We need a new swivelling vertical spindle head for our knee-type milling machine. Jobbing shops face-mill with it, tilt it for angled work, and want to feed the cutter by hand without moving the knee. Plan on 60 a year at no more than €9,000 each to make. We're a small machine-tool works: we can't grind spiral gear teeth after a quench, and there's no money for large foundry patterns and core boxes. Small patterns are fine.

It should tilt 45° each way and find upright again without a dial gauge. I want at least 70 mm of hand feed, set to 0.1 mm, with under 80 N by hand against 1,500 N. Milling loads are 12 kN sideways and 6 kN along the spindle, 100 mm below the nose, with the feed locked. Keep runout in the taper within 0.015 mm and every bearing under 70 °C after an hour at top speed. It lives in coolant and chips. Our crane limits it to 320 kg.

The column stays as it is, though we can add a small hole or mark when fitting. Its face is 530 mm across, with a 380 H7 bore 20 deep, and four M20 bolt holes on a 463 circle, 60° and 120° either side of the top, through a 30 mm flange that is open behind. Anything reaching inside must pass that bore and stop within 215 mm. The column's 42-tooth spiral bevel (module 4.25, 35° right hand) turns on the swivel axis and needs a 40-tooth mate at right angles, apex 80 mm inside the face. That mate gets 30 to 1,500 rpm and up to 900 N m; the cutter should run at the same speeds. A pinion on the operator's left tilts the head through face teeth on a 395 circle, 216 to the full turn. The column pumps 1 l/min of oil at 1 bar through a 6 mm hose and takes it back. Cutters have no. 50 ISO 297 shanks with M24 threads.

---

## What the column dictates

The drive arrives 80 mm behind the mounting face, but the cutter must hang in front of it. x runs from the face toward the operator, z up from the swivel axis.

With 80 mm of feed out and a 100 mm tool, the cut acts 340 + 80 + 100 = 520 mm below the swivel axis. It tries to turn the head with 12 kN × 0.52 m = 6.24 kN m. The column's bevel adds 900 × 42/40 = 945 N m, so the joint must hold 7.2 kN m.

## Getting torque to a spindle that slides

| Choice | Taken | Rejected, and why |
|---|---|---|
| Bridge from drive to spindle | Two 72-tooth, module 3 gears, 216 centres | Three 108 mm gears: tooth force doubles to 16.7 kN, and only 5 mm of rim remains over the hub's 90 mm splines |
| Drive at every depth | Gear hub in its own bearings, spindle sliding in its splines | Gear fixed on the spindle: its mate grows to 32 + 80 = 112 mm wide, and the teeth push the spindle sideways |
| Hand feed | Tr20x4 screw | Rack with an 18-tooth, module 2 pinion: 1,500 N × 18 mm / 61 mm = 443 N at the handle |
| Feed lock | Collar with two arms that grip like a band | Single pad: 30 kN needed for 6 kN of hold at 0.1 friction, and it pushes the quill off centre |
| Bolts that allow tilt | Circular T-slot | Four arc slots: with bolts 60° apart and 90° of swing they run into each other |

An upright intermediate shaft at x = -80 carries the 40-tooth bevel and one spur gear; the spindle stands at x = 136. Equal gears keep the column's speeds. Tooth force is 900 N m / 0.108 m = 8.3 kN on a 32 mm face. Two 30216 taper roller bearings, back to back, carry the hub. The spindle's splines keep about 70 mm of engagement at both ends of the stroke.

The bevel sees about 900 / 0.073 = 12.3 kN at mid-face. We can't grind its flanks after a quench, so they are finished on five axes and then nitrided, and each gear is lapped with its column's mate.

## Tilting without losing upright

The bolts' heads sit in the T-slot and their nuts behind the column's flange. At 400 N m each pulls about 100 kN, so four hold 400 kN × 0.1 × 0.2315 m = 9.3 kN m on oily faces. The slot's 15 mm lips are clamped flat on the flange, which keeps them from bending.

A 1:10 tapered pin, level with the swivel axis, crosses the slot into a seat that is reamed in the column's flange at fitting. Drawn 48 mm, it lies behind the slot's floor and the bolt heads pass it. A steel ring let into the face carries 120° of teeth for the column's pinion.

A 37.8 mm steel plug, screwed into the T-slot's 38 mm entry hole once the bolts are in, stops the tilt. It meets the 36 mm head of a bolt 60° from the top at 60° − 2 × asin(36.9 / 463) = 50.9° each way. Left open, the hole would reach that head at 51°, and further on the bolt would lose its grip on the lips. Past 60° the pinion would run out of teeth and, with the bolts loose, about 280 kg could swing down on the operator. Resting on the plug, the head presses with less than its weight of 2.7 kN, which the lips round the hole take; the column's face keeps the plug in.

## Quill, nose bearings and hand feed

The quill is 180 mm across and runs with 0.01 to 0.03 play. An NN3020K roller bearing sits near the nose, with two 7018 angular contact bearings 277.5 mm above it. With the load 178.5 mm below the roller bearing, that bearing carries 12 × (1 + 178.5/277.5) = 19.7 kN against its 151 kN rating. Its 1:12 bore lets play be removed: 0.12 mm ground off two half rings widens it by 0.01.

At 1,500 rpm these bearings can run on grease, so no oil circuit has to follow the quill.

The screw moves the quill 4 mm a turn; 80 dial marks give 0.05 each. Its torque is 1,500 N × 9 mm × tan 11° = 2.6 N m, or 43 N at the 61 mm handle before seal and gear friction.

For the lock, 150 N on the lever gives about 14 kN in an M16 screw on a thrust bearing. Two arms of 140° then hold at most 14 × 4.89 rad × 0.1 = 6.8 kN.

## Oil inside, coolant outside

A ring on top of the quill seals the bore like a piston. At full stroke its O-ring groove is still 3 mm above the slot through which the feed lug passes. A flinger, drained labyrinth and felt wiper face the coolant. Three copper tubes oil the spur mesh, the bevel teeth and the intermediate shaft's upper bearing.

## What each piece is made of

| Pieces | Material | Process and what it asks |
|---|---|---|
| Housing | Grey iron | Full-mould casting from foam: no large pattern or core boxes; quill, collar and hub seats bored in line |
| Feed box, feed cover, top cover, handwheel | Grey iron | Sand cast, machined; 1.5° draft on box, feed cover and wheel |
| Inspection cover | Grey iron | Turned from cast bar |
| Spur and spindle gears | 42CrMo4 | Hobbed, induction-hardened, ground |
| Spiral bevel | 31CrMoV9 | Five-axis milled, nitrided |
| Intermediate shaft, hub, spindle | 42CrMo4 | Turned, splined, ground; hub and spindle nitrided |
| Drawbar, keeper, T-bolts, stop rod | 42CrMo4 | Turned |
| Quill | C45 | Turned from hollow bar, induction-hardened, ground; chosen over nitriding steel for cost |
| Clamp collar; quill lug | Ductile iron | Turned from cast tube, slit, honed; milled |
| Spacers, nose cap, quill ring, flinger, spindle cap, retainer, slot plug | C45 | Turned; spacers ground |
| Half rings; tooth ring | C45 | Laser-cut and ground; turned, teeth milled |
| Clamp and feed screws, sleeves, mitre gears, dial, handle, small fittings | C45 | Turned, milled where needed |
| Feed nut, screw guide | Bronze CuSn12 | Turned |
| Drive keys | 16MnCr5 | Milled, case-hardened |
| Zero pin and bush | Tool steel O1 | Turned, hardened, ground |
| Detent spring | Spring steel | Coiled |
| Scales | Stainless 304 | Laser-engraved and cut |
| Oil distributor; tubes | Brass; copper | Milled; bent or sawn |
| Gaskets; wiper | NBR; felt | Cut from sheet |

Bearings, lock nuts, seals, circlips, parallel keys, feed bushes, greasers, knobs, eye bolts and standard screws are bought.

## Build order

1. Fit tooth ring and pin bush to the housing.
2. Pass the spindle gear in through the pilot, lower the hub into it and fit the circlip from below.
3. Fit the oil lines, then the clamp collar with its sleeves.
4. Build spindle and quill on the bench; raise them from below.
5. Add clamp screw, lug, feed box, screw and handwheel.
6. Hold both intermediate gears in the bracket and lower their shaft through them.
7. Close the covers; add eyes, scale, T-bolts, slot plug and zero pin.

## Where the brief stands

- **Volume and cost:** 60 a year suits these processes. €9,000 is not costed, and needs quotes before release; the foam-cast housing, C45 quill and bought bearings serve it.
- **Tilt:** 45° each way met; the teeth cover 60° each way, and the slot plug stops the head at 50.9°.
- **Finding upright:** pin provided; repeatability to be tested.
- **Hand feed:** met, 80 mm.
- **0.1 mm setting:** missed under full thrust, otherwise to be tested. The dial is fine enough, but the quill's weight must take up 0.2 mm of backlash in the feed thread. Against 1,500 N its 1 kN or so can't, so the feed nut must be made adjustable. The thrust bearings sit 356 mm above the nose, so 20 K of warming also lowers the cutter 0.085 mm.
- **Handwheel force:** about 43 N calculated; seal drag to be tested.
- **Milling loads:** the swivel joint holds 9.3 against 7.2 kN m. The feed lock's 6.8 kN, less what friction takes from the pull along its arms, doesn't cover 6 kN and the extra 1 kN or so of weight when the cut pulls down, so the self-locking screw must help; its share is to be worked out, then tested. The estimated 310 N/mm² at the roots of the lock's arm shoulders is above the 250 at which EN-GJS-400-15 yields: they need thicker roots or a stronger, named grade.
- **900 N m and 30 to 1,500 rpm:** speeds met by equal gears. The bevel's estimated 500 to 600 N/mm² at the tooth root is to be set against the nitrided steel's fatigue limit, then tested.
- **Runout:** taper ground true within 0.01. A class SP nose bearing adds up to 0.005, which leaves nothing of the 0.015: that class must be ordered, and the taper ground finer or in its own bearings. Assembled runout to be tested.
- **70 °C:** to be tested.
- **Coolant and chips:** sealing to be tested.
- **Mass:** about 280 kg estimated, under 320; to be weighed.
- **Column fit:** open at the pinion's teeth, otherwise met once the pin's seat is reamed and a line marked for the angle scale. Pilot 380 h7 × 18; the spur gear reaches 191 mm inside. The pinion's tooth form must be asked for; the ring's 60° teeth, 3.5 mm deep, are assumed.
- **Oil supply:** connections fit; the split between the tubes, and the return over the lower shelf at 45° of tilt, are to be tested.
- **Shanks:** met. The drawbar enters 36 mm of thread; BT50 and SK50 holders need an adapter stud.

Weak spots still open: the T-bolt heads press the iron lips at 100 kN / 278 mm² = 360 N/mm², so the iron's grade must be named to suit. Only 6 mm of wall separates the T-slot from the collar's seat; its strength is to be worked out. Locking the quill squeezes the nose bearing's seat slightly out of round; by how much must be calculated, and runout tested locked too. Each bevel is paired with one column; the buyer has yet to agree.

design.py (build123d, millimetres) builds the pieces and their assembly, and ends with product, the parts list, where each made piece names the folder of its shop programs. Its other words: bodies: what moves as one, the first standing still; joins: how the copies of a body hold; joints: a tree, each at 0 in the pose drawn; after: joints that move first; holds_by: the pair that keeps a setting, or hand, or load; stops: copies that meet at the end of a range; couples: gears, screws, belts and cables; followers: pushed along until they touch; springs: their two ends; order: each copy with the way it comes from, and how far; show: about six seconds of the product at work; stands: false if it is held, hung or bolted down; mounted: what a wall, door or bench holds; hosted: borne by the machine named in part_of; part_of: the larger machine; yearly: how many are made in a year; spec: the ratings, loads, sizes and flows of such a product; turn: leaves its place by turning; lead: screwed in along its way; aside: pushed off its place meanwhile; tools: tool points with their payload; tolerances: datums, sizes and fits that matter, by piece. Part 1 of 5:

FILE: design.py
"""Swivelling vertical spindle head of a knee-type milling machine: no. 50 taper, sliding quill, 11 kW."""

import math

from build123d import *


# x runs along the swivel axis from the mounting face toward the operator. Heights (_Z) count from the swivel axis.
# A pair of heights is (bottom, top).

# ---- Fits and standard parts
PLAY = 0.04  # running and sliding fits, off the shaft; ground guides and pilots have half of it
TIGHT, BRONZE_TIGHT = 0.04, 0.06  # press fits of ground steel and of turned bronze, on the shaft
SEAT = 0.012  # bearing seats k5, on the shaft
SLIP = 0.1  # spacers on their shafts
DRAFT = 1.5  # degrees, on sand castings
CAST_EDGE, CAST_FILLET, BOSS_FILLET, BODY_FILLET = 3, 5, 8, 10
LEAD_IN = 1  # chamfer at the mouth of a seat or slot
O_RING_RAMP = 20  # degrees, at the steps and ports that the guide O-ring passes on its way in
NIP = 0.3  # gap under a cap that clamps a bearing
STUD_RELIEF_D, STUD_RELIEF_L = {10: 7.7, 12: 9.4}, 3  # DIN 76, behind the studs
COARSE = {4: 0.7, 5: 0.8, 6: 1, 8: 1.25, 10: 1.5, 12: 1.75, 16: 2, 20: 2.5, 24: 3}
CLEARANCE = {4: 4.5, 6: 6.6, 8: 9, 12: 13, 16: 16.5}
COUNTERBORE = {4: 8, 6: 11, 8: 14, 12: 20}
TAP_DEPTH = {4: 8.5, 6: 13, 8: 18, 16: 30}
DRILL_POINT, CARBIDE_POINT = 0.3, 0.18  # lengths of 118 and 140 degree points, in diameters
CAP_HEAD = {4: (7, 3), 6: (10, 5), 8: (13, 6), 12: (18, 10)}  # head, key
PORT_D, PORT_PITCH = 10, 1  # oil and grease ports, M10x1
DOWEL_D, DOWEL_L, DOWEL_DEPTH = 6, 20, 12
PIN_D, MITRE_PIN_D, PIN_L = 4, 6, 28  # spring pins
KNOB_D, KNOB_H, KNOB_THREAD, KNOB_STUD_L, KNOB_INSERT = 32, 29, 10, 14, (14, 16.5)  # DIN 319; insert: diameter, length
CENTRE_D = 6  # 60 degree centre holes, DIN 332
CENTRE_DEPTH = CENTRE_D / 2 / math.tan(math.radians(30))
NOTCH_DEPTH, NOTCH_FLANK = 1.2, 30  # vee grooves for grease and detent
GASKET_T, GASKET_FITTED = 1, 0.8  # as cut, and squeezed under its cover
O_RING, GUIDE_O_RING = (137, 2, 2.65), (175, 3, 4)  # bore, cord, width of its groove
B6308 = (40, 90, 23, 15, 8)  # bore, outside, width, ball, balls
B7208 = (40, 80, 18, 11.9, 13)
B30216 = (80, 140, 28.25, 14, 21)  # taper rollers
B30216_RING_W, B30216_RACE, B30216_APEX = (26, 22), (12.4, 16), -203  # inner and outer ring: widths, slopes of their races, where these meet
B7018 = (90, 140, 24, 14.5, 21)
NN3020 = (100, 150, 37, 10, 32)  # two rows of rollers, bore tapered 1:12
B51102, B51103 = (15, 28, 9, 4.8), (17, 30, 9, 4.8)
NUT_M40 = (40, 1.5, 58, 14)  # thread, pitch, outside, width
NUT_M80 = (80, 2, 105, 18)
NUT_M90 = (90, 2, 120, 20)
NUT_M100 = (100, 2, 130, 22)
NUT_M20 = (20, 30, 18)  # thread, across flats, height
NUT_M16, NUT_M16_FLANGE = (16, 24, 16), (34.5, 2.4)  # DIN 6923; flange: diameter, edge
WASHER_M10, WASHER_M20 = (10.5, 20, 2), (21, 37, 3)  # bore, outside, thickness
SEALING_RING, PLUG_RING = (6.2, 10, 1), (26.3, 31, 2)  # DIN 7603
QUILL_SEAL = (80, 100, 10)  # shaft, outside, width
SPUR_KEY = (18, 11, 70, 7, 4.4)  # DIN 6885: width, height, length, depth in shaft, in hub
WHEEL_KEY = (4, 4, 20, 2.5, 1.8)
GEAR_CLIP = (62, 2.65, 2.5, 6.3, 7.8, 3, 9)  # DIN 471: groove, its width, thickness, back, lug, plier hole, gap
HUB_CLIP = (86.5, 3.15, 3, 8.2, 8.8, 3.5, 9.5)
BEARING_CLIP = (37.5, 1.85, 1.75, 4.4, 6, 2.5, 5.6)
NUT_CLIP = (28.6, 1.6, 1.5, 3.5, 5, 2, 4.2)
KEYWAY_R, FLOOR_R, BORE_FLOOR_R = 0.6, 0.75, 0.6  # broached, milled and ground inside corners of hardened pieces
SPLINE_MODULE, BEVEL_SPLINES, SPINDLE_SPLINES, GEAR_SPLINES = 2, 25, 28, 43  # involute splines, hobbed and broached
RUN_OUT_R, RUN_OUT_RAMP = 2.5, 10  # the neck in which the hob runs out

# ---- Gears and main axes
PRESSURE_ANGLE, BACKLASH = 20, 0.1  # each tooth is so much thinner
SPUR_MODULE, SPUR_TEETH = 3, 72
SPUR_Z = (97, 129)
BEVEL_MODULE, BEVEL_TEETH, BEVEL_SPIRAL = 4.25, 40, 35  # left hand
COLUMN_BEVEL_TEETH = 42  # its mate, which stays on the column
BEVEL_CROWN = 0.03  # each flank falls away so far at toe and heel, and bears in its middle
SHAFT_X = -80
SPINDLE_X = SHAFT_X + SPUR_MODULE * SPUR_TEETH
STROKE, SWIVEL = 80, 45

# ---- Flange and pilot
FLANGE_D, RIM_T, FLANGE_T = 530, 30, 52
PILOT_D, PILOT_L = 380, 18
BRACKET_D, RING_X = 365, -36
SLOT_CIRCLE, SLOT_THROAT, SLOT_LIP, SLOT_ENTRY_D = 463, 22, 15, 38
SLOT_ROOM_W, SLOT_ROOM_H = 37, 16  # the bolts' heads press the lips flat on the column's flange, which keeps them from bending
SLOT_SIDE = [(0, SLOT_THROAT + 2 * LEAD_IN), (LEAD_IN, SLOT_THROAT), (SLOT_LIP, SLOT_THROAT), (SLOT_LIP, SLOT_ROOM_W), (SLOT_LIP + SLOT_ROOM_H, SLOT_ROOM_W)]  # x, width
TOOTH_RING_D = (386, 404)
TOOTH_RING_GAPS, TOOTH_RING_ARC, TOOTH_RING_START = 72, 120, -150
TOOTH_RING_DEPTH, TOOTH_RING_FLANK = 3.5, 30  # stub teeth
TOOTH_RING_T, RING_PIN_ANGLES, RING_SCREW_ANGLES, RING_SCREW_X = 16, (55, 125), (-115, -65, 65, 115), 44.5
RING_GROOVE_D, RING_GROOVE_DEPTH = (TOOTH_RING_D[0] - 1, TOOTH_RING_D[1] + NIP), TOOTH_RING_T + NIP
RECESS_R, WINDOW_R, WINDOW_STEP_Z = 160, 177, 85
LEDGE_Y, LEDGE_Z = 87, (-24, -4)  # floor of the recess, inside the cheek and at the ring
RECESS_X, CAVITY_X = 32, 72
FLANGE_BACK = [(RIM_T, FLANGE_D / 2, 10), (45, 251, 20), (FLANGE_T, 190, 200)]  # x, radius, rounding

# ---- Bracket
UPPER_SHELF_Z, UPPER_SHELF_X, UPPER_SHELF_W, UPPER_NOSE_W, UPPER_CORNER_X = 140, -157, 200, 124, -123
SEAM_D, SEAM_H, SEAM_Z = 10, 1.5, (142, 178)  # cast ridge down the upper shelf's nose
LOWER_SHELF_Z, LOWER_SHELF_X, LOWER_CORNER_X, LOWER_NOSE_R = (-134, -100), -173, -129, 110
CHEEK_Y, CHEEK_TOE_X, CHEEK_TOP_Z, CHEEK_FILLET = (105, 122), -138, -23, 16
LOWER_BOSS_D, LOWER_BOSS_Z = 116, -146

# ---- Body
FOOT_Z, BARREL_TOP_Z, NECK_TOP_Z = -268, 72, 266
BARREL_R, NECK_R, CHAMBER_OUTER_R = 108, 107, 135
FOOT_R, WAIST_R = 118, 112
BODY_RADIUS = [(FOOT_Z, FOOT_R), (-200, FOOT_R), (-160, WAIST_R), (0, WAIST_R), (60, CHAMBER_OUTER_R), (172, CHAMBER_OUTER_R), (222, NECK_R), (NECK_TOP_Z, NECK_R)]
BODY_ROOT = [(FOOT_Z, 54), (-200, 54), (-112, 142), (210, 142), (282, 21)]  # half width where it grows out of the flange; the neck narrows into the rim
BODY_ROOT_X, BODY_ROWS = 31, range(FOOT_Z - 16, NECK_TOP_Z + 16, 12)
CHAMBER_R, CHAMBER_TOP_Z, CHAMBER_MOUTH_W, HUB_BOSS_R = 119, 180, 234, 90
DAM_R, DAM_Z = (102, 99), 81  # keeps gear oil off the quill, whose top lifts what gets in back over it
EYE_X, EYE_Y, EYE_Z, EYE_THREAD = 112, 112, 233, 16
EYE_PAD_D, EYE_PAD_H = (46, 36), 22
EYE_SHANK_L, EYE_COLLAR_D, EYE_RING_R, EYE_WIRE_R, EYE_RING_AT = 27, 35, 24.5, 7, 30.5  # DIN 580
INSPECTION_X, INSPECTION_Z, INSPECTION_D, INSPECTION_T = 274, 203, 110, 8
INSPECTION_BORE, INSPECTION_CIRCLE, INSPECTION_SCREWS, INSPECTION_WAY = 66, 90, 5, (48, 24)
ACCESS_D, ACCESS_Z = 36, -50
SCALLOP_D, SCALLOP_DEPTH = (148, 152), 1  # bored off centre, they sink the edges of this hole and of the lug's slot out of the O-ring's reach

# ---- Intermediate shaft
SHAFT_D, SHAFT_Z = 62, (-159, 182)
SPUR_SEAT_D, SPUR_HUB_D, SPUR_HUB_Z = 65, 95, (63, 137)
SHAFT_COLLAR_D, SHAFT_COLLAR_Z, ABUTMENT_D, SPUR_LEAD_Z = 74, 149, 50, (52, 55)
SHAFT_RELIEF_D, SHAFT_RELIEF_Z = 37.5, (-144, -140)
UPPER_BEARING_Z = 153
BEVEL_HUB_D, BEVEL_HUB_Z, BEVEL_FACE_Z = 74, (-98, -42), -64
BEVEL_SPLINE_Z, BEVEL_PILOT_D, BEVEL_PILOT_Z, BEVEL_RECESS_Z = (BEVEL_HUB_Z[0] + 1, -68), 56, -51, -56  # the gear centres on the pilot above the splines
PAIR_Z = -124  # between the two lower bearings
PAIR_SHOULDER_D, SHIM_T = 70, 1
RETAINER_T, RETAINER_CIRCLE, RETAINER_SCREWS = 8, 98, 4

# ---- Gear hub and top cover
HUB_Z, HUB_BORE, HUB_SPLINE_Z = (84, 268), 64, (92, 190)
GEAR_BOSS_D, GEAR_BOSS_Z = 128, (92, 138)
GEAR_SPLINE_Z, GEAR_SPLINE_RAMP, GEAR_PILOT_D, GEAR_PILOT_Z, GEAR_RECESS_Z = (HUB_Z[0], 109), 6, 95, 128, 120  # the gear centres on the pilot above the splines
HUB_COLLAR_D, HUB_COLLAR_Z, HUB_NUT_Z = 100, 150, 248  # the two bearings stand back to back between collar and nut
HUB_SPACER_Z = (HUB_COLLAR_Z + B30216_RING_W[0], HUB_NUT_Z - B30216_RING_W[0])
OUTER_SPACER_Z = (HUB_COLLAR_Z + B30216[2], HUB_NUT_Z - B30216[2])
HUB_SEAT_Z = (OUTER_SPACER_Z[0] - B30216_RING_W[1], OUTER_SPACER_Z[1] + B30216_RING_W[1])
HUB_THREAD_Z = (HUB_NUT_Z + 2, HUB_Z[1])
HUB_WAIST_D, HUB_SPACER_D, OUTER_SPACER_BORE = 79, 92, 124  # the bore is the 30216's abutment to DIN 5418, and leaves its cage free
TROUGH_D, TROUGH_Z, TROUGH_BORE = 131, 147, HUB_COLLAR_D + 0.6  # holds the grease under the lower bearing
HUB_NIPPLE_Z, HUB_NIPPLE_ANGLE, HUB_WAY_D, HUB_GROOVE = 208, 60, 4, (135, 8)  # groove round the outer spacer: diameter, width
COVER_D, COVER_Z = 212, (NECK_TOP_Z + GASKET_FITTED, 282)
COVER_CIRCLE, COVER_SCREWS, COVER_SINK, COVER_ROOM_D, COVER_ROOM_Z = 176, 6, 9, 108, (252, 270)
TOP_GASKET_D, INSPECTION_GASKET_D = (B30216[1] + 1, COVER_D - 2), (INSPECTION_BORE, INSPECTION_D - 2)
CUP_R, CUP_ANGLE, CUP_D, CUP_H = 58, 166, 16, 21
CUP_TAP_DEPTH = 9.5
LID_D, LID_T, LID_HEX_H = 90, 3, 7  # the spindle's cap
LID_SEAT_D, LID_Z = LID_D + 2, COVER_Z[1] - 2  # sunk into the cover
LID_THREAD, LID_L = (80, 1.5), 9
OILER_D, OILER_L, OILER_R = 6, 7, 27  # DIN 3410 F, over the splines

# ---- Spindle: ISO 297 no. 50 nose; BT50 and SK50 holders have the same taper and keys, and go in with a DIN 2080 adapter stud
NOSE_D, NOSE_Z = 128.57, (-340, -297)
TAPER_D, TAPER = 69.85, 7 / 24
TAIL_BORE, TAIL_DEPTH, SPINDLE_BORE, SPINDLE_TOP_Z = 39.6, 140, 29, 245
TAPER_L = (TAPER_D - TAIL_BORE) / TAPER
NOSE_CIRCLE, NOSE_TAP_DEPTH = 101.6, 30
DRIVE_KEY_W, DRIVE_KEY_H, DRIVE_KEY_R, DRIVE_SCREW_R, DRIVE_SCREW_SINK = 25.4, 25, (38, 63), 50.5, 13.5
HALF_RING_D, HALF_RING_Z, HALF_RING_GAP = 126, (NOSE_Z[1], -285), 2  # below the quill's end, so that they come off sideways
HALF_RING_SCREW_X, HALF_RING_SCREW_Y, HALF_RING_LIP = 6, 57.5, 1
ABUTMENT_RING_D, ABUTMENT_RING_Z = 119, (HALF_RING_Z[1], -280)
NOSE_BEARING_Z = (ABUTMENT_RING_Z[1], ABUTMENT_RING_Z[1] + NN3020[2])
NOSE_SEAT_D = NN3020[0] + NN3020[2] / 12  # large end of the 1:12 seat
NOSE_BEARING_BORE = NN3020[1] - 0.018  # the outer ring's seat, in the middle of M5
NOSE_NUT_Z = ACCESS_Z - NUT_M100[3] / 2  # reached through the hole in the barrel
LONG_SPACER_D, SPINDLE_BODY_D = 113, 97
THRUST_PAIR_Z, SEAL_LAND_Z = 16, 82
SPINDLE_NUT_Z = THRUST_PAIR_Z + B7018[2]
NOSE_THREAD_Z = (NOSE_NUT_Z - 5, NOSE_NUT_Z + NUT_M100[3] + 4)
SPINDLE_THREAD_Z = (SPINDLE_NUT_Z + 2, SPINDLE_NUT_Z + NUT_M90[3] + 2)
SPINDLE_SPLINE_Z = (106, SPINDLE_TOP_Z)
FLINGER_D, FLINGER_Z, FLINGER_SCREWS, FLINGER_SCREW_AT = 142, (-315, -304), 3, 4
SHANK_L, DRAWBAR_ENTRY = 126.8, 36  # an ISO 297 / DIN 2080 no. 50 shank, which has 47 of M24 thread
DRAWBAR_D, DRAWBAR_Z, DRAWBAR_THREAD_L = 24, (round(NOSE_Z[0] + SHANK_L - DRAWBAR_ENTRY), 269), 50
DRAWBAR_COLLAR_D, DRAWBAR_COLLAR_Z, DRAWBAR_LIFT = 39, (222, 232), 1
DRAWBAR_HEAD_D, DRAWBAR_AF, DRAWBAR_HEX_H = 28, 24, 13
KEEPER_THREAD, KEEPER_FLANGE, KEEPER_AF, KEEPER_H = (42, 1.5), (48, 3), 41, 10  # passes through the hub's splines
KEEPER_L = SPINDLE_TOP_Z - DRAWBAR_COLLAR_Z[1] - DRAWBAR_LIFT
KEEPER_THREAD_Z = (SPINDLE_TOP_Z - KEEPER_L - 3, SPINDLE_TOP_Z)

# ---- Quill and its clamp
QUILL_D, QUILL_Z, QUILL_BORE = 180, (-284, 46), 133
QUILL_GROUND_D = QUILL_D - PLAY / 2
QUILL_CIRCLE, QUILL_RING_CIRCLE, QUILL_SCREWS, QUILL_TAP_DEPTH = 164, 157, 6, 17
PLUG_THREAD, PLUG_L, PLUG_COLLAR, PLUG_SOCKET = (26, 1.5), 16, (31, 4), (12, 9)  # DIN 908, parallel thread; socket: across flats, depth
PLUG_SEAT_D, PLUG_SEAT_R = PLUG_COLLAR[0] + 1, 81
GREASE_RING_Z, CHANNEL_W, CHANNEL_R = (-185, 20), 10, 89
NOSE_CAP_Z, NOSE_CAP_BORE, NOSE_CAP_SINK = -308, 138, 14
NOSE_NIPPLE_R, NOSE_NIPPLE_Z, NIPPLE_SEAT_D, GREASE_WAY_D = 88, -293, 16, 3
LABYRINTH, LABYRINTH_GROOVE, LABYRINTH_GROOVE_Z = 0.5, (134, 2), -301  # gap over the flinger, and on the diameters; groove: diameter, width
GUTTER_D, GUTTER_Z, DRAIN_D, DRAINS = 148, (-306, FLINGER_Z[1] + LABYRINTH), 2.5, 3
QUILL_RING_Z, QUILL_RING_SINK, QUILL_RING_BORE, QUILL_RING_ROOM_Z, QUILL_SEAL_Z = DAM_Z + 1, 8, 126, 64, 68
O_RING_Z, GUIDE_O_RING_Z = 41.5, 75  # at full stroke the upper one is still above the lug's slot
COLLAR_D, COLLAR_Z, COLLAR_CIRCLE, COLLAR_SCREWS, COLLAR_SINK = 198, (-282, -200), 214, 6, 9
COLLAR_SEAT_Z, GUIDE_MOUTH_D = COLLAR_Z[1] + 1, 183  # the mouths of collar and housing are wider than the guide O-ring
COLLAR_ARM_H, COLLAR_ARM_GAP, COLLAR_SLIT = 34, 12, 3
SLIT_Z = (COLLAR_Z[1] - COLLAR_ARM_H - COLLAR_SLIT, COLLAR_Z[1] - COLLAR_ARM_H)
SLIT_SAW_D, SLIT_PATH_R, SLIT_SWEEP = 125, 114, 107  # the saw's centre goes so many degrees either side of the gap, which frees 140 degrees of each arm
WIPER_D, WIPER_Z, FELT_T, FELT_SQUEEZE = 192, -278, 5, 2  # the felt is cut so much larger than its groove
CLAMP_Y, CLAMP_Z, CLAMP_BORE, CLAMP_BOSS_D = 108, -218, 36, 56
CLAMP_BORE_X, CLAMP_BOSS_L = (SPINDLE_X - 72, SPINDLE_X + 80), 158
SLEEVE_GAP, NUT_SLEEVE_L, PLAIN_SLEEVE_L, SLEEVE_SCREW_X = 27, 30, 70, 46  # so far from the spindle's axis they bear on the arms' shoulders
SLEEVE_RETREAT = SPINDLE_X - SLEEVE_GAP - NUT_SLEEVE_L - CLAMP_BORE_X[0]  # on the floor of its bore the threaded sleeve lets the collar pass
ARM_SEAT_D, ARM_SEAT_ROOT_R = 38.6, 2.3  # the recess behind each shoulder; its root clears the sleeve's chamfer
CLAMP_HEAD_X = SPINDLE_X + SLEEVE_GAP + PLAIN_SLEEVE_L + NIP
CLAMP_BEARING_ROOM = (B51103[1] + 1, B51103[2] - NIP)  # diameter, depth
CLAMP_THREAD, CLAMP_SCREW_L, CLAMP_THREAD_L, CLAMP_HEAD_D, CLAMP_HEAD_L = 16, 153, 46, 34, 34
LEVER_THREAD, LEVER_STUD_L, LEVER_SEAT, LEVER_D, LEVER_L = 12, 17, 14, 17.5, 100
LEVER_SEAT_D, LEVER_TAP_DEPTH, SLEEVE_GROOVE = 20, 20, (12, 6.5, 3)  # groove: length, width, depth
SLEEVE_SCREW_TIP_Y = CLAMP_Y + CLAMP_BORE / 2 - SLEEVE_GROOVE[2] + NIP  # clear of the groove's floor, so that the sleeve slides
LEVER_RISE, CLAMP_TURN = 35, 65  # clamped, the lever points upward and stays above the nose at every tilt up to 45 degrees; released, it leans on its stop pin, past upright
LEVER_STOP_X, LEVER_STOP_AT, LEVER_STOP_D, LEVER_STOP_L, LEVER_STOP_DEPTH, LEVER_STOP_BOSS_D = 239, 76, 10, 40, 20, 24

# ---- Quill feed
PAD_X, FEED_X, BOX_X = 256, 288, 328
BOX_W, BOX_ROOM_W, BOX_Z, BOX_CORNER = 104, 62, (FOOT_Z + 2, 7), 18
BOX_TOP_Z, BOX_TOP_W, BOX_TOP_STOCK = 12, 62, 4  # pad of the screw guide and the stop nuts
BOX_WALL_Z, BOX_ROOM_Z, THRUST_SEAT_DEPTH = (-178, -163), (-253, -6), 3
BOX_SCREW_Y, BOX_SCREW_Z, BOX_SINK = 42, (-190, -34), 16
FEED_COVER_SCREW_Z, DOWEL_Z = (-246, -129.5, -13), (-165, -60)
LUG_Z, LUG_W, LUG_L, LUG_ARM_H, LUG_FOOT_T, LUG_HEAD_W, LUG_HEAD_X = -46, 40, 76, 36, 22, 58, 32
LUG_SEAT_R, LUG_SCREW_PITCH, LUG_SINK = 85, 56, 14
LUG_SEAT_X = SPINDLE_X + LUG_SEAT_R - FEED_X  # from the feed screw
LUG_SLOT_Z = (LUG_Z - LUG_L / 2 - STROKE - 1, LUG_Z + LUG_L / 2)
FEED_D, FEED_PITCH, FEED_THREAD_Z, FEED_TOP_Z = 20, 4, (-149, -12), 8  # ISO 2904 Tr20x4
FEED_ROOT_D, NUT_BORE, NUT_ROOT_D, FEED_FLANK, FEED_BACKLASH = 15.5, 16, 20.5, 15, 0.2
FEED_WAY_D, FEED_WAY_L, FEED_OUTLET_Z = 5, 40, -30  # grease way down the screw, into the raised nut
FEED_NUT_D, FEED_NUT_L, FEED_NUT_FLANGE = 30, 41, (38, 3)
JOURNAL_D, BUSH_D, BUSH_L, BUSH_FLANGE = 15, 21, 15, (27, 3)
GUIDE_D, GUIDE_CAP, GUIDE_JOURNAL_D = 24, (30, 5), JOURNAL_D - SLIP  # pressing in closes the guide by 0.04
MITRE_MODULE, MITRE_TEETH, MITRE_FACE, MITRE_BACK, MITRE_HUB_D, MITRE_PIN = 2, 24, 17, 37, PIN_L, 32  # from the apex
WHEEL_Z = BOX_WALL_Z[0] - B51102[2] - MITRE_BACK
MESH_AT, GREASE_TUBE_Y = 19, (18, 40)  # where the grease tube meets the mitre gears, from their apex
FEED_COVER_T, FEED_COVER_SINK, WHEEL_BOSS_D, WHEEL_BOSS_L = 12, 2, 44, 26
WHEEL_X = BOX_X + WHEEL_BOSS_L + BUSH_FLANGE[1] + NIP
WHEEL_D, WHEEL_RIM_D, WHEEL_HUB_D, WHEEL_HUB_L, WHEEL_BORE, WHEEL_THREAD, WHEEL_STUD_L = 140, 18, 32, 44, 12, 10, 13
WHEEL_SEAT_Z = (WHEEL_X - FEED_X, WHEEL_X - FEED_X + WHEEL_HUB_L - 1)  # along the shaft, from the apex
WHEEL_THREAD_Z = (WHEEL_SEAT_Z[1] + STUD_RELIEF_L, WHEEL_SEAT_Z[1] + WHEEL_STUD_L)
HANDLE_R, HANDLE_L, HANDLE_D, HANDLE_BELLY = (WHEEL_D - WHEEL_RIM_D) / 2, 60, 25, 36
HANDLE_FOOT, HANDLE_WAIST, HANDLE_BLEND = (18, 4), (15, 12), 20  # diameter, height
HANDLE_PIN_D, HANDLE_PIN_L, HANDLE_PIN_HEAD, HANDLE_THREAD, HANDLE_THREAD_Z = 10, 50, (16, 7), 8, (-13, -2.8)  # ISO 7379
WHEEL_RIM_Z, WHEEL_NAVE_D, WHEEL_FILLET, SPOKES, SPOKE = 36, 40, 2, 3, (16, 11)  # spoke: wide, thick
HANDLE_SEAT, HANDLE_BOSS_D, HANDLE_BOSS_L = 48, 22, 24
DIAL_D, DIAL_T, DIAL_HUB_D, DIAL_L, DIAL_TICKS, DIAL_SCREW_AT = 80, 6, 48, 24, 80, 15  # 0.05 a tick
TICK_W, TICK_DEPTH, DIAL_TICK_L = 0.8, 0.3, ((1, 4), (10, 8))  # ticks apart, length
INDEX_D, INDEX_L, INDEX_Z = 16, WHEEL_X + DIAL_T - BOX_X, WHEEL_Z + DIAL_D / 2 + 11
ROD_X, ROD_Y = 22, 19  # from the feed screw
ROD_D, ROD_STUD_L, ROD_Z, STOP_NUT_D, STOP_NUT_H = 12, 22, (LUG_Z, 122), 26, 10
STOP_NUT_NECK, GRIP_FLUTES, GRIP_FLUTE_D, GRIP_FLUTE_R = (22, 4), 10, 7, 15.5
INDICATOR_D, INDICATOR_T = 32, 5
RULE_W, RULE_MARGIN, RULE_CORNER = 22, 7, 3
POST_T, POST_H, POST_FOOT, POST_FOOT_T, POST_FILLET, POST_SCREW_AT = 8, 119, 24, 10, 4, 16
RULE_TICKS = ((1, 4), (5, 6), (10, 9))  # apart, length
RULE_Y, RULE_ZERO = ROD_Y - (INDICATOR_D + RULE_W + 1) / 2, ROD_Z[1] - BOX_TOP_Z

# ---- Swivel fittings and oil
T_BOLT_D, T_BOLT_L, T_HEAD_D, T_HEAD_T = 20, 75, 36, 14
T_NECK_D, T_NECK_W, T_NECK_L = 29, SLOT_THROAT - 1, 8
T_BOLT_ANGLES = (120, 60, 240, 300)  # from the entry hole, as the column's holes stand when the head is upright
SLOT_PLUG_D, SLOT_PLUG_L, SLOT_PLUG_GRIP = SLOT_ENTRY_D - 2 * SLIP, SLOT_LIP + SLOT_ROOM_H - NIP, 8  # grip: what its screw clamps
SWIVEL_STOP = T_BOLT_ANGLES[1] - 2 * math.degrees(math.asin((T_HEAD_D + SLOT_PLUG_D) / 2 / SLOT_CIRCLE))  # where the plug meets a bolt's head
ZERO_Y, ZERO_PIN_D, ZERO_TIP_L, ZERO_TAPER = SLOT_CIRCLE / 2, 20, 16, 1 / 10  # it crosses the T-slot into the column's flange, between two bolts
ZERO_BOSS_W, ZERO_BUSH_D, ZERO_BUSH_X, ZERO_BUSH_FLANGE = 48, 30, (SLOT_LIP + SLOT_ROOM_H + 1, 92), (36, 4)
ZERO_DRAW = ZERO_TIP_L + ZERO_BUSH_X[0]  # drawn, it lies behind the slot's floor, and the bolts' heads pass it
ZERO_FACE_X, ZERO_ALLOWANCE = ZERO_BUSH_X[1] + ZERO_BUSH_FLANGE[1], 2  # with the taper seated, the extractor nut stands so far off the bush
ZERO_NUT_X = ZERO_FACE_X + ZERO_ALLOWANCE
ZERO_KNOB_X = ZERO_NUT_X + NUT_M16[2]
ZERO_RAMP_X, ZERO_NECK_D, ZERO_THREAD_X = (80, 93), 13, (95, ZERO_KNOB_X)  # the detent's ball bears on the ramp, and urges the taper home
DETENT_X, DETENT_LOBE, DETENT_BALL_D, DETENT_SCREW, DETENT_SCREW_L = 83, 12, 6.5, 8, 8
DETENT_WIRE, DETENT_SPRING_D, DETENT_COILS, DETENT_FREE_L, DETENT_FITTED_L = 0.8, 6.3, 5, 15, 11
DETENT_MOUTH_Z = ZERO_BOSS_W / 2 + DETENT_LOBE
ZERO_RAMP = (ZERO_PIN_D - PLAY / 2 - ZERO_NECK_D) / 2 / (ZERO_RAMP_X[1] - ZERO_RAMP_X[0])
DETENT_BALL_Z = ZERO_NECK_D / 2 + (ZERO_RAMP_X[1] - DETENT_X) * ZERO_RAMP + DETENT_BALL_D / 2 * math.hypot(1, ZERO_RAMP)
DETENT_SPRING_Z = DETENT_BALL_Z + math.sqrt(DETENT_BALL_D**2 - (DETENT_SPRING_D - 2 * DETENT_WIRE) ** 2) / 2
SCALE_T, SCALE_W, SCALE_X, SCALE_ARC, SCALE_SCREW_AT = 0.91, 16, 2, 98, 12
SCALE_SCREW_ANGLES, SCALE_TICKS = (-47, 0, 47), ((1, 5), (5, 8))  # ticks: degrees apart, length
OIL_Y, OIL_Z, OIL_RISER_Y, OIL_SCREW_Z = 126, 42, 114, (8, 24)
OIL_BLOCK_T, OIL_BLOCK_Y, OIL_BLOCK_Z = 20, (106, 138), (0, 58)
OIL_GALLERY_X, OIL_GALLERY_D, OIL_CROSS_D, PORT_DEPTH = RECESS_X - 6, 4, 3.5, 9
TUBE_D, TUBE_WALL, TUBE_BEND, TUBE_SOCKET = 5, 1, 15, 6
OIL_WAY_D = TUBE_D - 2 * TUBE_WALL
SHELF_WAY_X, SHELF_WAY_Z, SHELF_WAY_RISE, SHELF_WAY_L, SHELF_SOCKET_L = -47, 146, 24, 80, 48  # from the upper shelf's far side to just above the bearing, aimed along its row of balls
SPUR_TUBE = [(0, 0, 0), (0, 0, 61), (0, -70, 61)]  # from its socket to the spur mesh
BEVEL_TUBE = [(0, 0, 0), (0, -46, 0), (-66, -46, 0), (-66, -46, -90)]  # to the bevel teeth
BEARING_TUBE_Z = 85  # where the third tube crosses to the shelf

AXIS_HEIGHT = DRIVE_KEY_H / 2 - NOSE_Z[0]

UP = (Align.CENTER, Align.CENTER, Align.MIN)
DOWN = (Align.CENTER, Align.CENTER, Align.MAX)
CUT = Mode.SUBTRACT


# ---- Places

def facing(way, x=0, y=0, z=0):
    """A place whose own z points the given way."""
    turn = {"+x": (0, 90, 0), "-x": (0, -90, 0), "+y": (-90, 0, 0), "-y": (90, 0, 0), "+z": (0, 0, 0), "-z": (180, 0, 0)}
    return Location((x, y, z), turn[way])


def bolt_circle(d, count, start=0):
    return [Rot(0, 0, start + 360 * k / count) * Pos(d / 2, 0) for k in range(count)]


def polar(r, angle):
    return r * math.cos(angle), r * math.sin(angle)


def span(pair):
    return pair[1] - pair[0]


def middle(pair):
    return (pair[0] + pair[1]) / 2


def ramp(large, small=QUILL_D):
    """The length of the cone that leads an O-ring from one diameter to the other."""
    return round((large - small) / 2 / math.tan(math.radians(O_RING_RAMP)), 1)


def spline_diameters(teeth):
    """The neck behind a shaft's splines, the bore of the hub, and the tips of the shaft."""
    return [SPLINE_MODULE * (teeth + more) for more in (-3, -1.5, 2)]


RING_PINS, RING_HOLES = [[Rot(0, 0, angle) * Pos(middle(TOOTH_RING_D) / 2, 0) for angle in angles] for angles in (RING_PIN_ANGLES, RING_SCREW_ANGLES)]
RING_SCREWS = [facing("-x", RING_SCREW_X) * hole * facing("-z") for hole in RING_HOLES]
SPUR_KEYS = bolt_circle(0, 2)
RETAINER_HOLES = bolt_circle(RETAINER_CIRCLE, RETAINER_SCREWS, 45)
COVER_HOLES = bolt_circle(COVER_CIRCLE, COVER_SCREWS)
INSPECTION_HOLES = bolt_circle(INSPECTION_CIRCLE, INSPECTION_SCREWS, 180)
NOSE_HOLES, DRIVE_KEY_HOLES = bolt_circle(NOSE_CIRCLE, 4, 45), bolt_circle(2 * DRIVE_SCREW_R, 2)
HALF_RINGS, HALF_RING_SCREW = bolt_circle(0, 2), facing("+x", HALF_RING_SCREW_X, HALF_RING_SCREW_Y, span(HALF_RING_Z) / 2)
HALF_RING_THREAD = facing("-x", HALF_RING_GAP / 2, -HALF_RING_SCREW_Y, span(HALF_RING_Z) / 2)
FLINGER_HOLES = [place * facing("+x", z=FLINGER_SCREW_AT) for place in bolt_circle(FLINGER_D, FLINGER_SCREWS)]
DRAIN_HOLES = [place * facing("+x", z=middle(GUTTER_Z) - NOSE_CAP_Z) for place in bolt_circle(QUILL_D - 1, DRAINS, 60)]
QUILL_HOLES, QUILL_RING_HOLES = [bolt_circle(d, QUILL_SCREWS, 30) for d in (QUILL_CIRCLE, QUILL_RING_CIRCLE)]
QUILL_THREADS = [facing("-z") * hole for hole in QUILL_HOLES] + [Pos(0, 0, span(QUILL_Z)) * hole for hole in QUILL_RING_HOLES]
COLLAR_HOLES, JACKING_HOLES = bolt_circle(COLLAR_CIRCLE, COLLAR_SCREWS, 30), bolt_circle(COLLAR_CIRCLE, COLLAR_SCREWS // 2)
BOX_HOLES = [(side * BOX_SCREW_Y, z) for z in BOX_SCREW_Z for side in (-1, 1)]
FEED_COVER_HOLES = [(side * BOX_SCREW_Y, z) for z in FEED_COVER_SCREW_Z for side in (-1, 1)]
BOX_DOWELS, COVER_DOWELS = [[(-side * BOX_SCREW_Y, DOWEL_Z[0]), (side * BOX_SCREW_Y, DOWEL_Z[1])] for side in (1, -1)]
POST_PLACE, POST_HOLES = Pos(BOX_X - PAD_X - POST_FOOT, RULE_Y, BOX_TOP_Z), [Pos(POST_SCREW_AT, side * RULE_W / 4) for side in (-1, 1)]
RULE_PLACE, RULE_HOLES = facing("+x", POST_T, 0, RULE_ZERO), [Pos(depth, -RULE_W / 5) for depth in (0, STROKE)]
SCALE_HOLES = [Rot(angle, 0, 0) * facing("+y", SCALE_X + SCALE_SCREW_AT, FLANGE_D / 2) for angle in SCALE_SCREW_ANGLES]
EYE_PLACES = [facing("-y", EYE_X, -EYE_Y, EYE_Z), facing("+y", EYE_X, EYE_Y, EYE_Z)]
BOX_NIPPLE = facing("+y", FEED_X - PAD_X + MESH_AT, BOX_W / 2 - 1, WHEEL_Z + MESH_AT)
FEED_OUTLET = facing("-x", -FEED_D / 2, 0, FEED_OUTLET_Z - WHEEL_Z)  # in the thread's groove
HUB_NIPPLE = Pos(SPINDLE_X, 0, HUB_NIPPLE_Z) * Rot(0, 0, HUB_NIPPLE_ANGLE) * facing("+x", NECK_R)
HUB_WAYS = [place * facing("+x", z=HUB_NIPPLE_Z - OUTER_SPACER_Z[0]) for place in bolt_circle(HUB_GROOVE[0], 3, HUB_NIPPLE_ANGLE)]
BARREL_NIPPLE = facing("-y", SPINDLE_X, 1 - WAIST_R, middle(GREASE_RING_Z))
ZERO_MOUTH = facing("+x", ZERO_BUSH_X[1], ZERO_Y)
DETENT_MOUTH, ZERO_STOP_MOUTH = facing("+z", DETENT_X, ZERO_Y, DETENT_MOUTH_Z), facing("-z", DETENT_X, ZERO_Y, -ZERO_BOSS_W / 2)
CUP_PLACE = Rot(0, 0, CUP_ANGLE) * Pos(CUP_R, 0)
CLAMP_MOUTH = facing("+x", CLAMP_BORE_X[1], CLAMP_Y, CLAMP_Z)
ARM_SHOULDERS = [facing(way, side * SLEEVE_GAP, CLAMP_Y, CLAMP_Z - COLLAR_Z[0]) for way, side in (("-x", -1), ("+x", 1))]
INSPECTION_PORT = facing("+x", INSPECTION_X, 0, INSPECTION_Z)
LEVER_STOP = facing("+x", LEVER_STOP_X, CLAMP_Y, CLAMP_Z) * Rot(0, 0, LEVER_RISE + CLAMP_TURN) * Pos(-(LEVER_D + LEVER_STOP_D) / 2, LEVER_STOP_AT)
PLUG_SEAT = facing("-x", -PLUG_SEAT_R, 0, ACCESS_Z - QUILL_Z[0])
SCALLOPS = [(SPINDLE_X + side * ((QUILL_D - SCALLOP_D[1]) / 2 + SCALLOP_DEPTH), (low + LEAD_IN, high - LEAD_IN))  # centre, heights
            for side, (low, high) in ((1, LUG_SLOT_Z), (-1, (ACCESS_Z - ACCESS_D / 2, ACCESS_Z + ACCESS_D / 2)))]
DISTRIBUTOR = Pos(OIL_GALLERY_X, OIL_Y, OIL_Z)
SPUR_OUTLET, BEARING_OUTLET = [Pos(0, y - OIL_Y, OIL_BLOCK_Z[1] - OIL_Z) for y in (OIL_Y, OIL_RISER_Y)]
BEVEL_OUTLET = facing("-y", y=OIL_BLOCK_Y[0] - OIL_Y)
SPUR_SOCKET, BEVEL_SOCKET, BEARING_SOCKET = [Pos((DISTRIBUTOR * outlet * Pos(0, 0, -TUBE_SOCKET)).position) for outlet in (SPUR_OUTLET, BEVEL_OUTLET, BEARING_OUTLET)]
SHELF_WAY = Pos(SHELF_WAY_X, UPPER_SHELF_W / 2, SHELF_WAY_Z) * Rot(-SHELF_WAY_RISE, 0, 0) * facing("+y")


# ---- Sketches and features that several pieces share

def outline(plane, *corners):
    """A closed outline. A third number rounds that corner, or chamfers it if negative."""
    with BuildSketch(plane) as sketch:
        with BuildLine():
            Polyline(*[corner[:2] for corner in corners], close=True)
        make_face()
        for u, v, size in [corner for corner in corners if len(corner) == 3]:
            vertex = sketch.vertices().sort_by_distance((u, v, 0))[0]
            if size > 0:
                fillet(vertex, size)
            else:
                chamfer(vertex, -size)
    return sketch.sketch


def mirrored(half):
    return [*half, *[(u, -v, *edge) for u, v, *edge in reversed(half)]]


def turned(*corners, zero=0):
    """Half the section of a round piece, as (diameter, height); the height 'zero' becomes the piece's origin."""
    return outline(Plane.XZ, *[(d / 2, z - zero, *edge) for d, z, *edge in corners])


def undercut(d, z, side=1):
    """The corners, from below, of a relief DIN 509 E 0.8 x 0.3 at the shoulder z of a ground seat, which lies above it (1) or below (-1)."""
    return [(d - 0.6, z, 0.8), (d - 0.6, z + 1.4 * side), (d, z + 2.5 * side)][::side]


def clip_groove(d, clip, z):
    """The corners of the groove for a circlip or an O-ring, from z upward."""
    groove_d, width = clip[:2]
    return (d, z), (groove_d, z), (groove_d, z + width), (d, z + width)


def notches(d, heights):
    """The corners, from below, of round-bottomed vee grooves."""
    flank = NOTCH_DEPTH / math.tan(math.radians(NOTCH_FLANK))
    return [corner for z in heights for corner in ((d, z - flank), (d - 2 * NOTCH_DEPTH, z, 1), (d, z + flank))]


def scallop(diameters, heights):
    """The corners, from below, of a shallow recess in a bore, with a ramp at each end."""
    (small, large), (low, high) = diameters, heights
    return (small, low - ramp(large, small)), (large, low), (large, high), (small, high + ramp(large, small))


def nut_thread(seat_d, nut, heights):
    """The corners of a lock nut's thread, from its relief upward."""
    (d, pitch), (start, end) = nut[:2], heights
    root, relief_z = d - 1.5 * pitch, start - 2 * pitch
    return (seat_d, relief_z), (root, relief_z, 0.8), (root, start - pitch), (d, start), (d, end, -1)


def stud(d, z, length, side=1):
    """The corners, from below, of a threaded end with its relief, which stands on the shoulder z (1) or hangs from it (-1)."""
    corners = [(STUD_RELIEF_D[d], 0), (STUD_RELIEF_D[d], STUD_RELIEF_L), (d, STUD_RELIEF_L), (d, length, -1), (0, length)]
    return [(across, z + side * along, *edge) for across, along, *edge in corners][::side]


def plug_thread(size, length):
    """The corners, from below, of a fine thread that hangs from a flange at z = 0, with its relief."""
    d, pitch = size
    return (d, -length, -1), (d, -2.5 * pitch), (d - 1.5 * pitch, -1.5 * pitch), (d - 1.5 * pitch, 0, 0.8)


def creases(part):
    """The edges where two faces meet at an angle."""
    return [edge for edge in part.edges() if len(sides := [face for face in part.faces() if edge in face.edges()]) == 2
            and sides[0].normal_at(edge @ 0.5).get_angle(sides[1].normal_at(edge @ 0.5)) > 1]


def bore(d, depth):
    Cylinder(d / 2, depth, align=DOWN, mode=CUT)


def stepped(*corners, tip=0):
    """A hole whose corners, from the mouth inward, are given as (diameter, depth); its floor sinks by 'tip' diameters."""
    floor_d, floor = corners[-1]
    with BuildPart() as room:
        revolve(turned((0, 0), *[(d, -depth) for d, depth in corners], (0, -floor - tip * floor_d)))
    add(room.part, mode=CUT)


def led_in(d, depth):
    """A seat with a chamfered mouth."""
    stepped((d + 2 * LEAD_IN, 0), (d, LEAD_IN), (d, depth))


def core(d, pitch=None):
    """The drill for a tap."""
    return round(d - (pitch or COARSE[d]), 1)


def tapped(d, depth, pitch=None, tip=0):
    """A blind thread, with its core hole three pitches deeper."""
    stepped((d, 0), (d, depth), (core(d, pitch), depth), (core(d, pitch), depth + 3 * (pitch or COARSE[d])), tip=tip)


def grease_port(depth, way=GREASE_WAY_D):
    """Spot face, thread and way of a nipple."""
    Cylinder(NIPPLE_SEAT_D / 2, NIPPLE_SEAT_D, align=UP, mode=CUT)
    tapped(PORT_D, PORT_DEPTH, PORT_PITCH)
    bore(way, depth)


def oil_way(depth, d=OIL_WAY_D, socket_l=TUBE_SOCKET):
    """The socket of a tube, and the passage behind it."""
    socket = TUBE_D + SLIP
    Cylinder(socket / 2, socket, align=UP, mode=CUT)
    stepped((socket, 0), (socket, socket_l), (d, socket_l + DRILL_POINT * (socket - d)), (d, depth))


def screw_hole(d, depth, sink=0):
    bore(CLEARANCE[d], depth)
    if sink:
        bore(COUNTERBORE[d], sink)


def pocket(floor, height, corner=FLOOR_R):
    """Cut with a bull-nose mill, which leaves the corner round the floor rounded."""
    with BuildPart() as room:
        extrude(floor, height)
        fillet(room.faces().sort_by_distance(floor.center())[0].edges(), corner)
    add(room.part, mode=CUT)


def key_seat(key, shaft_d, z):
    """The floor of a closed keyway on the +x side of a shaft."""
    with BuildSketch(Plane.YZ.offset(shaft_d / 2 - key[3])) as sketch:
        with Locations((0, z)):
            SlotOverall(key[2], key[0], rotation=90)
    return sketch.sketch


def guide_groove(d, z, length):
    """The floor of the groove, on the +y side of a round, in which a set screw's tip runs."""
    _, width, depth = SLEEVE_GROOVE
    with BuildSketch(Plane.ZX.offset(d / 2 - depth)) as floor:
        with Locations((z, 0)):
            SlotOverall(length, width)
    return floor.sketch


def keyway(key, shaft_d, corner=0):
    with BuildSketch() as sketch:
        Rectangle(shaft_d / 2 + key[4], key[0], align=(Align.MIN, Align.CENTER))
        if corner:
            fillet(sketch.vertices().group_by(Axis.X)[-1], corner)
    return sketch.sketch


def milled_hexagon(flats, z, height):
    with BuildSketch(Plane.XY.offset(z)) as waste:
        Circle(flats)
        RegularPolygon(flats / 2, 6, major_radius=False, mode=CUT)
    extrude(waste.sketch, height, mode=CUT)


def half_tooth(r, module, teeth, backlash, pressure=PRESSURE_ANGLE):
    """Half the angle that an involute tooth takes up at radius r."""
    pitch_r, pressure = module * teeth / 2, math.radians(pressure)
    roll = math.acos(min(1, pitch_r * math.cos(pressure) / r))
    return (math.pi * module / 2 - backlash) / (2 * pitch_r) + math.tan(pressure) - pressure - math.tan(roll) + roll


def hobbed_gaps(module, teeth):
    """All tooth gaps of a spur gear or a splined shaft, with rounded roots; a tooth stands on +x."""
    pitch_r = module * teeth / 2
    flank = [polar(r, math.pi / teeth - half_tooth(r, module, teeth, BACKLASH)) for r in (pitch_r + 1.1 * module, pitch_r, pitch_r - 0.95 * module)]
    with BuildSketch() as gap:
        with BuildLine():
            side = ThreePointArc(*flank)
            root = TangentArc(side @ 1, (pitch_r - 1.25 * module, 0.15 * module), tangent=side % 1)
            mirror(about=Plane.XZ)
            for end in (side @ 0, root @ 1):
                Line(end, (end.X, -end.Y))
        make_face()
    with BuildSketch() as gaps:
        with PolarLocations(0, teeth, 180 / teeth):
            add(gap.sketch)
    return gaps.sketch


def splined_bore(teeth):
    """The section of a splined hole, whose grooves end round; one lies on +x."""
    _, minor, major = spline_diameters(teeth)
    flank = [polar(d / 2, half_tooth(d / 2, SPLINE_MODULE, teeth, -BACKLASH / 2)) for d in (minor - 0.2, SPLINE_MODULE * teeth, major)]
    with BuildSketch() as groove:
        with BuildLine():
            side = ThreePointArc(*flank)
            mirror(about=Plane.XZ)
            TangentArc(flank[2], (flank[2][0], -flank[2][1]), tangent=side % 1)
            Line(flank[0], (flank[0][0], -flank[0][1]))
        make_face()
    with BuildSketch() as sketch:
        Circle(minor / 2)
        with PolarLocations(0, teeth):
            add(groove.sketch)
    return sketch.sketch


def bevel_rim(module, teeth, mate, face_z):
    """Toe, tip and heel of a bevel gear's blank as (diameter, height); the apex is the origin and the gear lies under it."""
    cone = math.atan2(teeth, mate)
    tip, heel = [(module * teeth + 2 * h * math.cos(cone), h * math.sin(cone) - module * mate / 2) for h in (module, -2 * module)]
    return [(tip[0] * face_z / tip[1], face_z), tip, heel]


def bevel_gap(module, teeth, mate, face_z, spiral=0, crown=0):
    """One tooth gap of a bevel gear: the involute gap of the back cone, shrinking toward the apex along the spiral."""
    cone, spiral = math.atan2(teeth, mate), math.radians(spiral)
    length, back_teeth = module * math.hypot(teeth, mate) / 2, teeth / math.cos(cone)
    back_r = module * back_teeth / 2
    pressure = math.degrees(math.atan(math.tan(math.radians(PRESSURE_ANGLE)) / math.cos(spiral)))
    face = (-face_z / (length * math.cos(cone)), 1)  # along the pitch cone, as parts of its length
    toe = -0.96 * face_z / (length * math.cos(cone) + 1.25 * module * math.sin(cone))
    steps = 4 if spiral else 1
    with BuildPart() as gap:
        for k in range(steps + 1):
            size = toe + (1.03 - toe) * k / steps
            thinner = BACKLASH + 2 * crown * (2 * (size - middle(face)) / span(face)) ** 2 / size
            flank = [polar(r, math.pi / back_teeth - half_tooth(r, module, back_teeth, thinner, pressure)) for r in (back_r + 1.2 * module, back_r, back_r - 0.9 * module)]
            twist = math.degrees(math.tan(spiral) * math.log(size) / math.sin(cone))
            along = Vector(math.sin(cone), 0, -math.cos(cone))
            plane = Plane(along * length * size, x_dir=(math.cos(cone), 0, math.sin(cone)), z_dir=along)
            left, right = [[((u - back_r) * size, side * v * size) for u, v in flank] for side in (1, -1)]
            with BuildSketch(Plane(Rot(0, 0, twist) * plane.location)):
                with BuildLine():
                    ThreePointArc(*left)
                    ThreePointArc(left[-1], (-1.25 * module * size, 0), right[-1])
                    ThreePointArc(*reversed(right))
                    Line(right[0], left[0])
                make_face()
        loft()
    return gap.part


def blended(rows, z):
    """The size at height z, eased from each row to the next and held beyond the ends."""
    z = min(max(z, rows[0][0]), rows[-1][0])
    (z0, a), (z1, b) = next(pair for pair in zip(rows, rows[1:]) if z <= pair[1][0] + 1e-6)
    t = (z - z0) / (z1 - z0)
    return a + (b - a) * t * t * (3 - 2 * t)


def body_section(z):
    """The body at height z: round toward the operator, with flanks that sweep back into the flange."""
    r, root = blended(BODY_RADIUS, z), blended(BODY_ROOT, z)
    front = ThreePointArc((SPINDLE_X, -r, z), (SPINDLE_X + r, 0, z), (SPINDLE_X, r, z))
    arcs = [TangentArc((SPINDLE_X, side * r, z), (BODY_ROOT_X, side * root, z), tangent=(-1, 0, 0)) for side in (1, -1)]
    far, near = [Bezier(arc @ 0, arc @ 0 + (arc % 0) * arc.length / 3, arc @ 1 - (arc % 1) * arc.length / 3, arc @ 1) for arc in arcs]
    back = Bezier(far @ 1, far @ 1 + (far % 1) * BOSS_FILLET, near @ 1 + (near % 1) * BOSS_FILLET, near @ 1)
    return Face(Wire([front, far, back, near]))


def lean(height):
    """How far a drafted wall of this height leans."""
    return height * math.tan(math.radians(DRAFT))


def box_outline(x, more=0):
    with BuildSketch(Plane.YZ.offset(x)) as sketch:
        with Locations((0, middle(BOX_Z))):
            RectangleRounded(BOX_W + 2 * more, span(BOX_Z) + 2 * more, BOX_CORNER + more)
    return sketch.sketch


def plain_ring(inside, outside, height, edge=0.5):
    with BuildPart() as ring:
        Cylinder(outside / 2, height, align=UP)
        Hole(inside / 2)
        if edge:
            chamfer(ring.edges().filter_by(GeomType.CIRCLE), edge)
    return ring.part


# ---- Housing

def upper_shelf_plan():
    half = [(RING_X, UPPER_SHELF_W / 2), (UPPER_CORNER_X, UPPER_SHELF_W / 2, 8), (UPPER_SHELF_X, UPPER_NOSE_W / 2, 12)]
    return outline(Plane.XY.offset(UPPER_SHELF_Z), *mirrored(half))

def housing_body():
    """Barrel, gear chamber and neck, blended into the flange, with the pads and bosses on them."""
    with BuildPart() as clamp_boss:
        revolve(turned((0, 0), (CLAMP_BOSS_D, 0), (CLAMP_BOSS_D, -CLAMP_BOSS_L, BOSS_FILLET), (0, -CLAMP_BOSS_L)))
    with BuildPart() as body:
        loft([body_section(z) for z in BODY_ROWS])
        revolve(outline(Plane.XY, (0, 0), (0, FLANGE_D / 2, -1.5), *FLANGE_BACK, (FLANGE_T, 0)), Axis.X)
        fillet(body.edges(Select.NEW), BODY_FILLET)
        with Locations(*EYE_PLACES):
            Cone(EYE_PAD_D[0] / 2, EYE_PAD_D[1] / 2, EYE_PAD_H, align=DOWN)
        fillet(body.edges(Select.NEW), CAST_EDGE)
        with Locations(INSPECTION_PORT):
            Cylinder(INSPECTION_D / 2, INSPECTION_X - SPINDLE_X, align=DOWN)
        fillet(body.edges(Select.NEW), BOSS_FILLET)

        # pad of the feed box, bosses of the clamp, its stop pin and the zero pin
        extrude(box_outline(FEED_X), SPINDLE_X - FEED_X)
        fillet(body.edges(Select.NEW), CAST_FILLET)
        with Locations(CLAMP_MOUTH):
            add(clamp_boss.part)
        fillet(body.edges(Select.NEW), CAST_FILLET)
        with Locations(LEVER_STOP):
            Cylinder(LEVER_STOP_BOSS_D / 2, LEVER_STOP_X - SPINDLE_X, align=DOWN)
        fillet(body.edges(Select.NEW), CAST_EDGE)
        with BuildSketch(Plane.YZ.offset(RIM_T)):
            with Locations((ZERO_Y, DETENT_LOBE / 2)):
                SlotCenterToCenter(DETENT_LOBE, ZERO_BOSS_W, rotation=90)
        extrude(amount=ZERO_BUSH_X[1] - RIM_T)
        fillet(body.edges(Select.NEW), CAST_EDGE)

        # foot, neck and pad are faced
        split(bisect_by=Plane.XY.offset(FOOT_Z))
        split(bisect_by=Plane.XY.offset(NECK_TOP_Z), keep=Keep.BOTTOM)
        extrude(box_outline(PAD_X, BOSS_FILLET), BOX_X - PAD_X, mode=CUT)
    return body.part


def housing_bracket():
    """The stepped pilot and its two shelves, which are turned with it so that they pass into the column."""
    plan = [(RING_X, CHEEK_Y[1]), (LOWER_CORNER_X, CHEEK_Y[1], CAST_FILLET)]
    side = [(RING_X, LOWER_SHELF_Z[0]), (LOWER_SHELF_X, LOWER_SHELF_Z[0]), (LOWER_SHELF_X, LOWER_SHELF_Z[1]), (CHEEK_TOE_X, LOWER_SHELF_Z[1], BOSS_FILLET), (RING_X, CHEEK_TOP_Z)]
    with BuildPart() as seam:
        revolve(turned((0, SEAM_Z[0]), *[(SEAM_D, z, CAST_EDGE) for z in SEAM_Z], (0, SEAM_Z[1])))
    with BuildPart() as bracket:
        extrude(outline(Plane.XY, *plan, (LOWER_SHELF_X, 0, LOWER_NOSE_R), *mirrored(plan)[2:]), BRACKET_D, both=True)
        extrude(outline(Plane.XZ, *side), BRACKET_D, both=True, mode=Mode.INTERSECT)
        extrude(upper_shelf_plan(), PILOT_D / 2 - UPPER_SHELF_Z, dir=(0, 0, 1))
        fillet([edge for edge in creases(bracket.part) if edge.center().X < RING_X - 1], CAST_EDGE)
        with Locations(facing("+x", RING_X)):
            Cylinder(FLANGE_D / 2, -RING_X, align=UP)
        ring_face = bracket.faces().filter_by(Plane.YZ).sort_by(Axis.X)[-2]
        fillet(ring_face.inner_wires().edges(), CAST_FILLET)
        with Locations((UPPER_SHELF_X + SEAM_D / 2 - SEAM_H, 0)):
            add(seam.part)
        with Locations((SHAFT_X, 0, LOWER_BOSS_Z)):
            Cylinder(LOWER_BOSS_D / 2, LOWER_SHELF_Z[0] - LOWER_BOSS_Z, align=UP)
        revolve(outline(Plane.XY, (LOWER_SHELF_X, 0), (LOWER_SHELF_X, BRACKET_D / 2), (-PILOT_L, BRACKET_D / 2), (-PILOT_L, PILOT_D / 2, -2), (0, PILOT_D / 2), (0, 0)),
                Axis.X, mode=Mode.INTERSECT)
    return bracket.part
